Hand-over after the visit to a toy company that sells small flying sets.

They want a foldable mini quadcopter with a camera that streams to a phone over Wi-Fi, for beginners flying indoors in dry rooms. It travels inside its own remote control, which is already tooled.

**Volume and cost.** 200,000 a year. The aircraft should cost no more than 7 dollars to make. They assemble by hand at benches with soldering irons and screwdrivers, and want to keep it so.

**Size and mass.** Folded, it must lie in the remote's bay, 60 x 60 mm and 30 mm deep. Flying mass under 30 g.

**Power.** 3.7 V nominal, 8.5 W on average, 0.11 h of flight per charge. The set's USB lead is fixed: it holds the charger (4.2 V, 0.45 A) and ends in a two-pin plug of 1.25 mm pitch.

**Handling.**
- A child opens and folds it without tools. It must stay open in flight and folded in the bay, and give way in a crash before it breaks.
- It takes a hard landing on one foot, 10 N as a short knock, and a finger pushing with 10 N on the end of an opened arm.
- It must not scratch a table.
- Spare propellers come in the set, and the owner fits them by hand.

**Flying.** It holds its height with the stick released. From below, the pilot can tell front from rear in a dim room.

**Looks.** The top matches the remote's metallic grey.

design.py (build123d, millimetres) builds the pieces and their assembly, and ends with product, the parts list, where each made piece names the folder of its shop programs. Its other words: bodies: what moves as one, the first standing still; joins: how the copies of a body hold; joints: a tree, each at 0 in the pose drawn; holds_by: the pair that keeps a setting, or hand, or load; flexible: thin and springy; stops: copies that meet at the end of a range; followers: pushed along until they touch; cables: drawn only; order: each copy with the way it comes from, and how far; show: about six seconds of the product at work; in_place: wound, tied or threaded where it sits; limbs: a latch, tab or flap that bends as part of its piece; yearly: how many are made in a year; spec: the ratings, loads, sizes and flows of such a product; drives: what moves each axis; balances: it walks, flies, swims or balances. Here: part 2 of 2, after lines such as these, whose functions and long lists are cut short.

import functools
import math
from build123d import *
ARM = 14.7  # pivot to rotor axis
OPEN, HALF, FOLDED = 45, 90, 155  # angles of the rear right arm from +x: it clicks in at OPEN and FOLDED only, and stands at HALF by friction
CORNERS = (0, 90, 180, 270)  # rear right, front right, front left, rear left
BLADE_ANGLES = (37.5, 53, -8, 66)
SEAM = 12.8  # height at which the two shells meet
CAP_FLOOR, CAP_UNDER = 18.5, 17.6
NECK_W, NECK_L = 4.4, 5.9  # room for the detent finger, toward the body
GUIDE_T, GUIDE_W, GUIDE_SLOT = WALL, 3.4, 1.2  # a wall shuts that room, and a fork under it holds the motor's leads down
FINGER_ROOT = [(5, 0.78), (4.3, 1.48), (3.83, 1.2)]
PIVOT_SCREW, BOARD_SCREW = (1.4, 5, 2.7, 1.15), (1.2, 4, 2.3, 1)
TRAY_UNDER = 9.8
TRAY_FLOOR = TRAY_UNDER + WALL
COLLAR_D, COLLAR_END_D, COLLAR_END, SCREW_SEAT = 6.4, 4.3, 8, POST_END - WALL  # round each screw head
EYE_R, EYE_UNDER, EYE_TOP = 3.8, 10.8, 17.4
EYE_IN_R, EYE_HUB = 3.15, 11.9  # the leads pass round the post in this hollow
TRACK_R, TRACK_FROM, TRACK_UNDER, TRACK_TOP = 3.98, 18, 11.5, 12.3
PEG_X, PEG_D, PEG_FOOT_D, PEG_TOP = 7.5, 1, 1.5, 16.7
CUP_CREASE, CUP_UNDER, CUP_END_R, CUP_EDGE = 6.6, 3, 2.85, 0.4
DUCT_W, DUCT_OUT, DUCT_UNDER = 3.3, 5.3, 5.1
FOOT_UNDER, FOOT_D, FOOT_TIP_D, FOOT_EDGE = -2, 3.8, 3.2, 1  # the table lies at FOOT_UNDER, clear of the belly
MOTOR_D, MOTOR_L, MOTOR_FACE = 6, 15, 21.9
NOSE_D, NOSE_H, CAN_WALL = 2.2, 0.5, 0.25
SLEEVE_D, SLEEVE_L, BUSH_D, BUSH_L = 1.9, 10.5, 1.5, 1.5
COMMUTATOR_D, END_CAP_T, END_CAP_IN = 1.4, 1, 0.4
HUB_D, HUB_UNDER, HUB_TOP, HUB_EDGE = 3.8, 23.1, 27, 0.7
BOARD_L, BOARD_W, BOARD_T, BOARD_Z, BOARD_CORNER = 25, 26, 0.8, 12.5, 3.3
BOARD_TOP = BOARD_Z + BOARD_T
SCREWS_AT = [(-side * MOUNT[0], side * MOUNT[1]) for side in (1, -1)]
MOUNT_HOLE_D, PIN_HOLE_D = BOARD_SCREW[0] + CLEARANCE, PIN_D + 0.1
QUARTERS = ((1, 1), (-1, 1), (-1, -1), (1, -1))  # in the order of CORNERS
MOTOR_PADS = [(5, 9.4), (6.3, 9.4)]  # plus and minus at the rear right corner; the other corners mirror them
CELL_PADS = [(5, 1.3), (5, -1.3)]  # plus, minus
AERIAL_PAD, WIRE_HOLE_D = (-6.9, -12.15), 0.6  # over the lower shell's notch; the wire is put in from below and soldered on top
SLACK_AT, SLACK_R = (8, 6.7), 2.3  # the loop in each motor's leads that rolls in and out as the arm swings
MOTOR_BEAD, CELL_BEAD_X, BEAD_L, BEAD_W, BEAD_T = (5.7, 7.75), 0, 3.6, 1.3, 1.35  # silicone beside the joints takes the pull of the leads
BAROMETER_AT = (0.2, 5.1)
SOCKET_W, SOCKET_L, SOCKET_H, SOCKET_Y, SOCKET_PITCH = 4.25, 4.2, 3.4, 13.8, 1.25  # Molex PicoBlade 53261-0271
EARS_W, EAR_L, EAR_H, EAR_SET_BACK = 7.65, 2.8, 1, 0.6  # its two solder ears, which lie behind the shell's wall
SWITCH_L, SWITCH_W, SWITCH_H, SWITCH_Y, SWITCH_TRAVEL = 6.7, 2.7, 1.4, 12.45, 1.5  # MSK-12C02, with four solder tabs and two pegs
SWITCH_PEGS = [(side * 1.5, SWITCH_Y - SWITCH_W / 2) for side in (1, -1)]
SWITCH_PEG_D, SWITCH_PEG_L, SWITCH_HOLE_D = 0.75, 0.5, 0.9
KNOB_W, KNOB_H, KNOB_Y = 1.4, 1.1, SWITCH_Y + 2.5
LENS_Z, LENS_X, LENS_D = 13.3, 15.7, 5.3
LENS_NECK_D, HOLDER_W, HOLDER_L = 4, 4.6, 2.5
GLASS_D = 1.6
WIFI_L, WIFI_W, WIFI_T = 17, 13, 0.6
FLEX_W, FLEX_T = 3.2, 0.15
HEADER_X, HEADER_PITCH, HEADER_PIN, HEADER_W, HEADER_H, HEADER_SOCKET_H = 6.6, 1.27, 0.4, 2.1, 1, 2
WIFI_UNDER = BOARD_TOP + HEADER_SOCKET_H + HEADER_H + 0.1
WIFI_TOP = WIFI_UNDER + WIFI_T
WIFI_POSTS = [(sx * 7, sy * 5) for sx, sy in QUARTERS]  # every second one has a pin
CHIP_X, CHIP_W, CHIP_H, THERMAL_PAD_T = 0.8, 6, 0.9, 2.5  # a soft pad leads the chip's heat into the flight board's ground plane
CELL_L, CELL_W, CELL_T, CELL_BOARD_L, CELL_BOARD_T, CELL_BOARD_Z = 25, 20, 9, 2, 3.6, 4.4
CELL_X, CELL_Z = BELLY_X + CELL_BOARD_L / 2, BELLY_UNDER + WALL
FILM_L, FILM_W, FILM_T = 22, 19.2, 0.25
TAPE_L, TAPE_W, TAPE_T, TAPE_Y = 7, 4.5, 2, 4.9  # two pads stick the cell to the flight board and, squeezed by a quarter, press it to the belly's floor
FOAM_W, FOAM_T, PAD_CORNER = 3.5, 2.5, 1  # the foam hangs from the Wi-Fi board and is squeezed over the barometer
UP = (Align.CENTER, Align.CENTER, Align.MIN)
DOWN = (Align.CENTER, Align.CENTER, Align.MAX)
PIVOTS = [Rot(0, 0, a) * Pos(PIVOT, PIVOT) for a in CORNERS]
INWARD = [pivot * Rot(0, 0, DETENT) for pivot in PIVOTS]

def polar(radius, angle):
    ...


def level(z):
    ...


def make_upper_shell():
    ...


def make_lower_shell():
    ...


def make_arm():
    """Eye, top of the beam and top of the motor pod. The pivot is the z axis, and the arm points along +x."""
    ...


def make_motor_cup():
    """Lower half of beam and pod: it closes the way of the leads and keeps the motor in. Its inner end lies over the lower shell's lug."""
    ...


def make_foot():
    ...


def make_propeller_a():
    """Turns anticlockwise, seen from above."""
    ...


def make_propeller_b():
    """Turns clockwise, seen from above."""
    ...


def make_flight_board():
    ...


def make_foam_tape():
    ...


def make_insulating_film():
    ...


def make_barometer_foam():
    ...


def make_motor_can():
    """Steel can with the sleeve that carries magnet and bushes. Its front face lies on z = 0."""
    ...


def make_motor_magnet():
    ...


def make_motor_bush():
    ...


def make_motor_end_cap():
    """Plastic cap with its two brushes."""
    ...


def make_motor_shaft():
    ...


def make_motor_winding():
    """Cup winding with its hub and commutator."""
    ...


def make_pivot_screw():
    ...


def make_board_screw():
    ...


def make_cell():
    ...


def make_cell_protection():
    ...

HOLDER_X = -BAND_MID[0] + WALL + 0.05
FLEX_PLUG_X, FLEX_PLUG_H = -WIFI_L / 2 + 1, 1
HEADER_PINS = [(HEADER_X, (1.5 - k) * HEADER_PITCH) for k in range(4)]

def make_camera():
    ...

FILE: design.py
def make_camera_lens():
    with BuildPart() as lens:
        with Locations(Plane.YZ.offset(0.2 - LENS_X).shift_origin((0.2 - LENS_X, 0, LENS_Z))):
            Cylinder(GLASS_D / 2, 0.6, align=UP)
        fillet(lens.edges().group_by(Axis.X)[0], 0.3)
    return lens.part


def make_camera_strip():
    back, z = HOLDER_X + HOLDER_L, WIFI_UNDER - FLEX_PLUG_H / 2
    with BuildPart() as strip:
        with BuildSketch(Plane.XZ):
            with BuildLine():
                FilletPolyline((back + FLEX_T / 2, LENS_Z - 1), (back + FLEX_T / 2, z), (FLEX_PLUG_X, z), radius=1)
            trace(line_width=FLEX_T)
        extrude(amount=FLEX_W / 2, both=True)
    return strip.part


def make_wifi_board():
    with BuildPart() as board:
        with BuildSketch(level(WIFI_UNDER)):
            RectangleRounded(WIFI_L, WIFI_W, 1)
        extrude(amount=WIFI_T)
        with Locations((FLEX_PLUG_X, 0, WIFI_UNDER)):  # socket for the strip
            Box(2.5, FLEX_W + 1, FLEX_PLUG_H, align=(Align.MIN, Align.CENTER, Align.MAX))
        with Locations((CHIP_X, 0, WIFI_UNDER)):  # radio and video chip
            Box(CHIP_W, CHIP_W, CHIP_H, align=DOWN)
        with GridLocations(0, WIFI_W - 4, 1, 2):  # crystal and memory
            with Locations((0, 0, WIFI_TOP)):
                Box(3.2, 2.5, 0.7, align=UP)
        with Locations((HEADER_X, 0, WIFI_UNDER)):
            Box(HEADER_W, 4 * HEADER_PITCH, HEADER_H, align=DOWN)
        with Locations(*[(*pin, WIFI_UNDER - HEADER_H) for pin in HEADER_PINS]):
            Box(HEADER_PIN, HEADER_PIN, HEADER_SOCKET_H - 0.3, align=DOWN)
        with Locations(*[(*place, WIFI_TOP) for place in WIFI_POSTS[::2]]):
            Hole(PIN_HOLE_D / 2 + 0.1)
    return board.part


def make_wifi_socket():
    top = BOARD_TOP + HEADER_SOCKET_H
    with BuildPart() as socket:
        with Locations((HEADER_X, 0, top)):
            Box(HEADER_W, 4 * HEADER_PITCH + 0.4, HEADER_SOCKET_H, align=DOWN)
        with BuildSketch(level(top)):
            with Locations(*HEADER_PINS):
                Rectangle(HEADER_PIN, HEADER_PIN)
        extrude(amount=0.2 - HEADER_SOCKET_H, mode=Mode.SUBTRACT)
        chamfer([edge for mouth in socket.faces().sort_by(Axis.Z)[-1].inner_wires() for edge in mouth.edges()], 0.3)
    return socket.part


def make_thermal_pad():
    with BuildPart() as pad:
        Box(CHIP_W, CHIP_W, THERMAL_PAD_T, align=UP)
    return pad.part


def make_strain_relief():
    with BuildPart() as bead:
        with BuildSketch():
            SlotOverall(BEAD_L, BEAD_W)
        extrude(amount=-BEAD_T)
        fillet(bead.edges().group_by(Axis.Z)[0], BEAD_W / 3)
    return bead.part


def make_charging_socket():
    from_mouth = (Align.CENTER, Align.MAX, Align.MIN)
    with BuildPart() as socket:
        with Locations((0, SOCKET_Y, BOARD_TOP)):
            Box(SOCKET_W, SOCKET_L, SOCKET_H, align=from_mouth)
        with Locations((0, SOCKET_Y - EAR_SET_BACK, BOARD_TOP)):
            Box(EARS_W, EAR_L, EAR_H, align=from_mouth)
        with Locations((0, SOCKET_Y, BOARD_TOP + 0.45)):
            Box(SOCKET_W - 0.9, SOCKET_L - 1, SOCKET_H - 0.9, align=from_mouth, mode=Mode.SUBTRACT)
            Box(SOCKET_PITCH, 0.8, SOCKET_H, align=from_mouth, mode=Mode.SUBTRACT)  # key
        with Locations(*[(side * SOCKET_PITCH / 2, SOCKET_Y - 0.8, BOARD_TOP + SOCKET_H / 2) for side in (1, -1)]):
            Box(0.3, SOCKET_L - 1, 0.4, align=(Align.CENTER, Align.MAX, Align.CENTER))
    return socket.part


def make_switch_body():
    with BuildPart() as switch:
        with Locations((0, SWITCH_Y, BOARD_Z)):
            Box(SWITCH_L, SWITCH_W, SWITCH_H, align=(Align.CENTER, Align.MAX, Align.MAX))
        with Locations((0, SWITCH_Y, BOARD_Z - SWITCH_H / 2)):
            Box(KNOB_W + SWITCH_TRAVEL + 0.04, SWITCH_W - 0.7, KNOB_H + 0.06, align=(Align.CENTER, Align.MAX, Align.CENTER), mode=Mode.SUBTRACT)
        with Locations(*[(*peg, BOARD_Z) for peg in SWITCH_PEGS]):
            Cylinder(SWITCH_PEG_D / 2, SWITCH_PEG_L, align=UP)
    return switch.part


def make_switch_knob():
    with BuildPart() as knob:
        with Locations((0, KNOB_Y, BOARD_Z - SWITCH_H / 2)):
            Box(KNOB_W, KNOB_Y - SWITCH_Y + SWITCH_W - 0.73, KNOB_H, align=(Align.CENTER, Align.MAX, Align.CENTER))
        chamfer(knob.edges().group_by(Axis.Y)[-1], 0.15)
    return knob.part


ARMS = [pivot * Rot(0, 0, HALF) for pivot in PIVOTS]
PODS = [arm * Pos(ARM, 0) for arm in ARMS]
MOTORS = [pod * Pos(0, 0, MOTOR_FACE) for pod in PODS]
ROTORS = [Pos(pod.position) * Rot(0, 0, angle) for pod, angle in zip(PODS, BLADE_ANGLES)]
BEADS = [Pos(sx * MOTOR_BEAD[0], sy * MOTOR_BEAD[1], BOARD_Z) for sx, sy in QUARTERS] + [Pos(CELL_BEAD_X, 0, BOARD_Z) * Rot(0, 0, 90)]
FILM_Z = CELL_Z + CELL_T
HEAD_DOWN = Rot(180, 0, 0)
STAND = Pos(0, 0, -FOOT_UNDER)  # sets the whole aircraft with its feet on z = 0

if __name__ == "__main__":
    arm, cup, foot, tape, pivot_screw, board_screw = make_arm(), make_motor_cup(), make_foot(), make_foam_tape(), make_pivot_screw(), make_board_screw()
    can, magnet, bush, end_cap, shaft, winding = make_motor_can(), make_motor_magnet(), make_motor_bush(), make_motor_end_cap(), make_motor_shaft(), make_motor_winding()
    propeller_a, propeller_b, bead = make_propeller_a(), make_propeller_b(), make_strain_relief()
    assembly = Compound(children=[
        Location() * make_upper_shell(),  # Upper shell-1
        STAND * make_lower_shell(),  # Lower shell-1
        *[STAND * place * arm for place in ARMS],  # Arm
        *[STAND * place * cup for place in ARMS],  # Motor cup
        *[STAND * place * foot for place in PODS],  # Foot
        *[STAND * place * can for place in MOTORS],  # Motor can
        *[STAND * place * magnet for place in MOTORS],  # Motor magnet
        *[STAND * place * Pos(0, 0, z) * bush for place in MOTORS for z in (NOSE_H - BUSH_L, -SLEEVE_L)],  # Motor bush
        *[STAND * place * end_cap for place in MOTORS],  # Motor end cap
        *[STAND * place * shaft for place in MOTORS],  # Motor shaft
        *[STAND * place * winding for place in MOTORS],  # Motor winding
        *[STAND * place * propeller_a for place in ROTORS[1::2]],  # Propeller A
        *[STAND * place * propeller_b for place in ROTORS[0::2]],  # Propeller B
        STAND * Pos(0, 0, BOARD_Z) * make_flight_board(),  # Flight board-1
        *[STAND * place * bead for place in BEADS],  # Strain relief
        STAND * make_charging_socket(),  # Charging socket-1
        STAND * make_switch_body(),  # Switch body-1
        STAND * Pos(-SWITCH_TRAVEL / 2, 0) * make_switch_knob(),  # Switch knob-1
        STAND * Pos(*BAROMETER_AT, WIFI_UNDER - FOAM_T) * make_barometer_foam(),  # Barometer foam-1
        STAND * make_camera(),  # Camera-1
        STAND * make_camera_lens(),  # Camera lens-1
        STAND * make_camera_strip(),  # Camera strip-1
        STAND * make_wifi_board(),  # Wi-Fi board-1
        STAND * make_wifi_socket(),  # Wi-Fi socket-1
        STAND * Pos(CHIP_X, 0, BOARD_TOP) * make_thermal_pad(),  # Thermal pad-1
        *[STAND * Pos(0, side * TAPE_Y, FILM_Z + FILM_T) * tape for side in (1, -1)],  # Foam tape
        STAND * Pos(CELL_X, 0, CELL_Z) * make_cell(),  # Cell-1
        STAND * Pos(CELL_X, 0, CELL_Z) * make_cell_protection(),  # Cell protection-1
        STAND * Pos(CELL_X, 0, FILM_Z) * make_insulating_film(),  # Insulating film-1
        *[STAND * pivot * Pos(0, 0, SCREW_SEAT) * HEAD_DOWN * pivot_screw for pivot in PIVOTS],  # Pivot screw
        *[STAND * Pos(*place, BOARD_Z) * HEAD_DOWN * board_screw for place in SCREWS_AT],  # Board screw
    ])


def point(place, x=0.0, y=0.0, z=0.0):
    return [round(v, 3) for v in (STAND * place * Pos(x, y, z)).position]


def heading(place, x, y, z):
    return [round(v, 3) for v in ((place * Pos(x, y, z)).position - place.position).normalized()]


def motor_lead(k, pole):
    """From the end cap of motor k, up the duct, along the beam, round the post, through the fork, and in a loop to its pad under the flight board.
    The loop gives the 2 mm that the open arm takes, and takes the 3 mm that the folded arm gives."""
    (sx, sy), (x, y), outer = QUARTERS[k], SLACK_AT, 1 - 2 * pole  # plus is the outer one of the loop
    side, end_cap = -outer * sx * sy, MOTOR_FACE - MOTOR_L + END_CAP_IN
    duct, low, high = ARM - DUCT_OUT + 1.45, TRAY_FLOOR + 0.35, BOARD_Z - 0.85
    on_arm = [((duct + 3.1, 0.45 * side, end_cap), (-0.3, 0, -1)), ((duct + 1.55, 0.45 * side, end_cap - 1.15), (-1, 0, 0)), ((duct, 0.45 * side, end_cap + 0.4), (0, 0, 1)),
              ((duct, 0.55 * side, EYE_UNDER + 0.2), (0, 0, 1)), ((PEG_X + 0.8, 1.15 * side, SEAM + 0.1), (-1, 0.1 * side, 0)),
              ((EYE_R + 0.3, 0.2 + 0.33 * side, EYE_UNDER + 1.05), (-1, 0.4 - 0.15 * side, -0.25))]
    on_arm += [((*tuple(polar(2.63 + 0.25 * side, angle))[:2], z), (*tuple(polar(1, angle + 90))[:2], fall)) for angle, z, fall in ((50, low + 0.15, -0.2), (80, low, 0))]
    in_fork = [((u, -0.27 * side, low), (1, 0, 0)) for u in (NECK_L - 0.6, NECK_L + GUIDE_T)]
    r = SLACK_R + 0.27 * outer
    loop = [((x + r, y + 1.8, high), (0, -1, 0)), ((x + r, y, high), (0, -1, 0)), ((x, y - r, high), (-1, 0, 0)), ((x - r, y, high), (0, 1, 0.1)), ((*MOTOR_PADS[pole], BOARD_Z - 0.25), (0, 1, 0.1))]
    return ([[f"arm {k + 1}", point(ARMS[k], *p), heading(ARMS[k], *d)] for p, d in on_arm] + [["frame", point(INWARD[k], *p), heading(INWARD[k], *d)] for p, d in in_fork]
            + [["frame", point(Location(), sx * p[0], sy * p[1], p[2]), [sx * d[0], sy * d[1], d[2]]] for p, d in loop])


MOTOR = "brushed coreless drone motor 0615, 3.7 V 3 W, 50000 rpm, with two leads"
CAMERA = "camera module 480p with flexible strip and plug-in Wi-Fi board with wire aerial, 3.7 V 0.7 W"
CELL = "lithium polymer pouch cell 902025, 3.7 V, 320 mAh, 20C, rated to charge at 0.5 A, with protection board (over-charge, deep discharge, short circuit, and heat by its own thermistor), two leads"
SWITCH = "slide switch SPDT MSK-12C02, 1.5 mm travel, 2.5 mm knob"
FOUR = (1, 2, 3, 4)
RELIEFS = [f"Strain relief-{n}" for n in range(1, len(BEADS) + 1)]
TAPES = ["Foam tape-1", "Foam tape-2"]
PROPELLERS = ["Propeller B-1", "Propeller A-1", "Propeller B-2", "Propeller A-2"]
SPIN = (-1, 1, -1, 1)
LINED_UP = [(spin * (corner - angle)) % 180 for spin, corner, angle in zip(SPIN, CORNERS, BLADE_ANGLES)]  # turns that lay the blades along the body's sides


def stator(n):
    return [f"Motor can-{n}", f"Motor magnet-{n}", f"Motor bush-{2 * n - 1}", f"Motor bush-{2 * n}", f"Motor end cap-{n}"]


def rotor(n):
    return [f"Motor shaft-{n}", f"Motor winding-{n}"]


def swung(angle, turns=0):
    """All arms at this angle, with the blades along the body's sides."""
    return {**{f"fold {n}": angle - HALF for n in FOUR}, **{f"rotor {n}": LINED_UP[n - 1] - SPIN[n - 1] * (angle - HALF) + 360 * turns for n in FOUR}}


def finger_box(inward):
    corners = [point(inward, u, side * t, z) for u, t in FINGER_ROOT for side in (1, -1) for z in (TRACK_UNDER, CAP_UNDER - 0.2)]
    return [[round(end(axis) + more, 2) for axis in zip(*corners)] for end, more in ((min, -0.02), (max, 0.02))]


def lead(colour, d, *through):
    return {"d": d, "finish": f"{colour} pvc", "through": [["frame", point(Location(), *p), list(way)] for p, way in through]}


def cell_lead(colour, d, pad, side):
    """From the protection board, past the camera and along the middle of the flight board: long enough to be soldered while the cell lies beside the body."""
    x, top, run, y = CELL_X - (CELL_L + CELL_BOARD_L) / 2, CELL_Z + CELL_BOARD_Z + CELL_BOARD_T, BOARD_Z - 0.7, 0.65 * pad[1]
    return lead(colour, d, ((x, side * 8.6, top), (0, -side, 0.45)), ((x + 0.9, side * 5.2, run - 0.5), (0.65, -side, 0.3)),
                ((-8.7, side * 2.6, run), (1, -0.4 * side, 0)), ((-4, y, run), (1, 0, 0)), ((CELL_BEAD_X, y, run), (1, 0, 0)), ((*pad, BOARD_Z - d / 2), (1, 0, 0.05)))


# The radio's aerial leaves by the notch at the left side and lies under the tray, clear of both boards; the camera's runs in an open ring under the roof.
AERIALS = [lead("black", 0.5, ((*AERIAL_PAD, BOARD_TOP - 0.3), (0, 0, -1)), ((AERIAL_PAD[0], -12.4, TRAY_UNDER + 0.9), (0, -0.1, -1)), ((AERIAL_PAD[0] + 2, -12.8, 8.7), (1, 0, 0)),
                ((12, -12.8, 8.7), (1, 0, 0))),
           lead("white", 0.5, ((-7.5, -2.5, WIFI_TOP), (0, 0, 1)), ((-5.5, -3.5, 19.9), (1, -0.6, 0.2)), ((0, -6, 20.1), (1, 0, 0)), ((6, 0, 20.1), (0, 1, 0)),
                ((0, 6, 20.1), (-1, 0, 0)), ((-3.5, 5.5, 20.1), (-1, -0.3, 0)))]
BELOW, ABOVE = [0, 0, -1], [0, 0, 1]

product = {
    "name": "Folding mini quadcopter",
    "yearly": 200000,
    "pieces": {
        "Upper shell": {"folder": "upper_shell", "material": "ABS", "finish": "#7d7f83 paint"},
        "Lower shell": {"folder": "lower_shell", "material": "ABS", "finish": "black plastic"},
        "Arm": {"folder": "arm", "material": "PA6", "finish": "black plastic"},
        "Motor cup": {"folder": "motor_cup", "material": "PA6", "finish": "black plastic"},
        "Foot": {"folder": "foot", "material": "silicone", "finish": "#74777b rubber"},
        "Propeller A": {"folder": "propeller_a", "material": "PA6", "finish": "#26282c plastic"},
        "Propeller B": {"folder": "propeller_b", "material": "PA6", "finish": "#26282c plastic"},
        "Flight board": {"folder": "flight_board", "material": "FR4", "finish": "green"},
        "Foam tape": {"folder": "foam_tape", "material": "foam", "finish": "white foam"},
        "Barometer foam": {"folder": "barometer_foam", "material": "foam", "finish": "black foam"},
        "Insulating film": {"folder": "insulating_film", "material": "PET", "finish": "#c8922a plastic"},
        "Motor can": {"bought": MOTOR, "material": "steel, nickel plated", "finish": "nickel", "grams": 0.6},
        "Motor magnet": {"bought": MOTOR, "material": "NdFeB magnet", "finish": "dark steel", "grams": 0.7},
        "Motor bush": {"bought": MOTOR, "material": "sintered bronze", "finish": "bronze", "grams": 0.012},
        "Motor end cap": {"bought": MOTOR, "material": "nylon with precious-metal brushes", "finish": "white plastic", "grams": 0.05},
        "Motor shaft": {"bought": MOTOR, "material": "stainless steel", "finish": "steel", "grams": 0.07},
        "Motor winding": {"bought": MOTOR, "material": "copper", "finish": "copper", "grams": 0.25},
        "Camera": {"bought": CAMERA, "material": "PC", "finish": "black plastic", "grams": 0.25},
        "Camera lens": {"bought": CAMERA, "material": "acrylic", "finish": "clear", "grams": 0.01},
        "Camera strip": {"bought": CAMERA, "material": "polyimide", "finish": "#b8741a plastic", "grams": 0.03, "flexible": True},
        "Wi-Fi board": {"bought": CAMERA, "material": "FR4", "finish": "#1c4f9c plastic", "grams": 0.8},
        "Wi-Fi socket": {"bought": "pin socket 1 x 4, 1.27 mm pitch, 2 mm high, surface mount, 1 A", "material": "nylon", "finish": "black plastic", "grams": 0.03},
        "Thermal pad": {"bought": "thermal gap pad 6 x 6 x 2.5, soft silicone, 3 W/mK", "material": "silicone", "finish": "#8fa3b8 rubber", "grams": 0.25},
        "Cell": {"bought": CELL, "material": "foil pouch, lithium polymer", "finish": "silver foil", "grams": 9.2},
        "Cell protection": {"bought": CELL, "material": "circuit board under polyimide tape", "finish": "yellow tape", "grams": 0.4},
        "Charging socket": {"bought": "two-pin socket Molex PicoBlade 53261-0271, 1.25 mm pitch, right angle, surface mount, 1 A", "material": "nylon", "finish": "#e8dcb8 plastic", "grams": 0.1},
        "Switch body": {"bought": SWITCH, "material": "steel, nickel plated", "finish": "nickel", "grams": 0.08},
        "Switch knob": {"bought": SWITCH, "material": "nylon", "finish": "#c09050 plastic", "grams": 0.01},
        "Strain relief": {"bought": "bead of neutral-cure silicone adhesive", "material": "silicone", "finish": "white rubber", "grams": 0.01},
        "Pivot screw": {"bought": "TAPPING {}x{}".format(*PIVOT_SCREW)},
        "Board screw": {"bought": "TAPPING {}x{}".format(*BOARD_SCREW)},
    },
    "bodies": {
        "frame": ["Upper shell-1", "Lower shell-1"],
        **{f"arm {n}": [f"Arm-{n}", f"Motor cup-{n}", f"Foot-{n}", *stator(n)] for n in FOUR},
        **{f"rotor {n}": [*rotor(n), PROPELLERS[n - 1]] for n in FOUR},
        "knob": ["Switch knob-1"],
    },
    # Each can is pressed into crush ribs and shut in by the cup, whose peg is pressed into the beam and whose loop snaps over the barb.
    "joins": [
        *[join for n in FOUR for join in ([f"Motor can-{n}", f"Arm-{n}", "press"], [f"Motor cup-{n}", f"Arm-{n}", "press"], [f"Motor cup-{n}", f"Arm-{n}", "snap"],
                                          [f"Foot-{n}", f"Motor cup-{n}", "snap"], [PROPELLERS[n - 1], f"Motor shaft-{n}", "press"])],
        *[[bead, "Flight board-1", "glue"] for bead in RELIEFS],
        *[[part, "Flight board-1", "solder"] for part in ("Charging socket-1", "Switch body-1", "Wi-Fi socket-1")],
        *[[pad, "Flight board-1", "glue"] for pad in ("Thermal pad-1", *TAPES)], ["Barometer foam-1", "Wi-Fi board-1", "glue"],
        ["Camera lens-1", "Camera-1", "glue"], ["Camera strip-1", "Camera-1", "glue"], ["Camera-1", "Upper shell-1", "glue"],
        *[["Insulating film-1", other, "glue"] for other in ("Cell-1", *TAPES)],
    ],
    "joints": [
        *[{"name": f"fold {n}", "type": "hinge", "on": "frame", "moves": f"arm {n}", "at": point(PIVOTS[n - 1], z=EYE_HUB), "axis": ABOVE,
           "range": [OPEN - HALF, FOLDED - HALF], "holds_by": ["Upper shell-1", f"Arm-{n}"]} for n in FOUR],
        *[{"name": f"rotor {n}", "type": "hinge", "on": f"arm {n}", "moves": f"rotor {n}", "at": point(MOTORS[n - 1]), "axis": [0, 0, SPIN[n - 1]]} for n in FOUR],
        {"name": "power", "type": "slide", "on": "frame", "moves": "knob", "at": point(Location(), y=KNOB_Y, z=BOARD_Z - SWITCH_H / 2), "axis": [1, 0, 0], "range": [0, SWITCH_TRAVEL],
         "holds_by": ["Switch body-1", "Switch knob-1"]},
    ],
    "limbs": [{"name": f"detent {n}", "of": "Upper shell-1", "box": finger_box(INWARD[n - 1]), "at": point(INWARD[n - 1], (FINGER_ROOT[0][0] + FINGER_ROOT[-1][0]) / 2, 0, CAP_UNDER - 0.1),
               "axis": heading(INWARD[n - 1], 0, -1, 0), "range": [0, 4]} for n in FOUR],
    "followers": [{"joint": f"detent {n}", "between": ["Upper shell-1", f"Arm-{n}"], "toward": -1} for n in FOUR],
    "stops": [{"joint": f"fold {n}", "at": end - HALF, "between": [f"Arm-{n}", "Upper shell-1"]} for n in FOUR for end in (OPEN, FOLDED)],
    # At 3.6 V and 0.8 A each rotor turns 33000 times a minute against 0.5 N mm and lifts 12 g; it hovers at 25700. The peak takes 1.9 A.
    "drives": [{"joint": f"rotor {n}", "by": [f"Motor can-{n}", f"Motor shaft-{n}"], "rated": 0.0005, "peak": 0.0012, "speed": 198000, "brake": False} for n in FOUR],
    "balances": True,  # it flies
    # Rails: BAT, 3.7 V from the cell (5 A at most) by two 24 AWG leads; VSW, the same behind the power switch's transistor, which cuts the drives;
    # 3V0, 50 mA from the regulator, for controller, radio, motion sensor and barometer; CHARGE, from the socket through a 0.75 A resettable fuse and an over-voltage switch to BAT.
    # That switch stays open if the lead brings more than 4.5 V, closes only once the voltage has settled, and lets no current back from the cell.
    # The charger (4.2 V, 0.45 A, with its lamp) sits in the plug of the USB lead, which like the remote control is not part of the aircraft.
    # Each motor (0.8 A) lies between VSW and its own low-side transistor and shunt, by two leads through its arm. The controller reads the four shunts:
    # it holds one motor to 1.9 A and all four together to 4.7 A, and stops them when a rotor is blocked for 0.2 s.
    # Camera and Wi-Fi board take 0.2 A from VSW and their serial link through the four pins. The lamps and sensors stand on the flight board.
    "cables": [
        *[{"d": 0.5, "finish": f"{colour} pvc", "through": motor_lead(k, pole)} for k in range(4) for pole, colour in enumerate(("red", "blue") if SPIN[k] < 0 else ("white", "black"))],
        cell_lead("red", 1.1, CELL_PADS[0], 1), cell_lead("black", 1.1, CELL_PADS[1], -1),
        *AERIALS,
    ],
    "order": [
        *[{"group": f"arm {n}", "steps": [{"put": [f"Arm-{n}"]}, {"put": [*stator(n), *rotor(n)], "from": BELOW, "travel": 15},
                                          {"put": [f"Motor cup-{n}"], "from": BELOW, "travel": 12}, {"put": [f"Foot-{n}"], "from": BELOW, "travel": 4}]} for n in FOUR],
        {"group": "board", "steps": [{"put": ["Flight board-1"]}, {"put": ["Charging socket-1", "Wi-Fi socket-1"], "from": ABOVE, "travel": 5},
                                     {"put": ["Switch body-1", "Switch knob-1"], "from": BELOW, "travel": 5},
                                     {"put": ["Thermal pad-1"], "from": ABOVE, "travel": 5}]},
        {"group": "cell", "steps": [{"put": ["Cell-1", "Cell protection-1"]}, {"put": ["Insulating film-1"], "from": ABOVE, "travel": 5}]},
        {"put": ["Upper shell-1"]},  # it lies on its back, and no lead ties a part to the lower shell
        {"put": ["Camera-1", "Camera lens-1", "Camera strip-1", "Wi-Fi board-1"], "from": BELOW, "travel": 12},
        {"put": ["Barometer foam-1"], "from": BELOW, "travel": 8},
        {"put": ["@board"], "from": BELOW, "travel": 10},  # its two pins lead it onto the Wi-Fi board's plug
        {"put": ["Board screw-1", "Board screw-2"], "from": BELOW, "travel": 10},
        *[{"put": [f"@arm {n}"], "from": BELOW, "travel": 18} for n in FOUR],
        {"put": RELIEFS, "in_place": "poured"},  # first the leads of motors and cell are soldered to their open pads, and the motors' are laid into the forks
        {"put": TAPES, "from": BELOW, "travel": 5},
        {"put": ["@cell"], "from": BELOW, "travel": 4},
        {"put": ["Lower shell-1"], "from": BELOW, "travel": 14},
        {"put": [f"Pivot screw-{n}" for n in FOUR], "from": BELOW, "travel": 10},
        {"put": PROPELLERS, "from": ABOVE, "travel": 6},
    ],
    "show": [
        {"move": swung(HALF), "seconds": 0.4},
        {"move": swung(FOLDED), "seconds": 1},
        {"move": swung(OPEN), "seconds": 1.5},
        {"move": {"power": SWITCH_TRAVEL}, "seconds": 0.3},
        {"light": True, "seconds": 0.2},
        {"move": swung(OPEN, 7), "seconds": 3, "steady": True},
    ],
    "spec": {"grams": 29, "volts": 3.7, "watts": 8.5, "run_hours": 0.11, "size": [None, None, HUB_TOP - FOOT_UNDER],
             "loads": [{"on": "Motor cup-1", "newtons": 10, "way": ABOVE, "at": point(PODS[0], z=CUP_UNDER)},  # a hard landing on one foot: a short knock, borne by both shells together
                       {"joint": "fold 1", "newtons": 10}]},  # a finger that pushes the arm against its stop
}
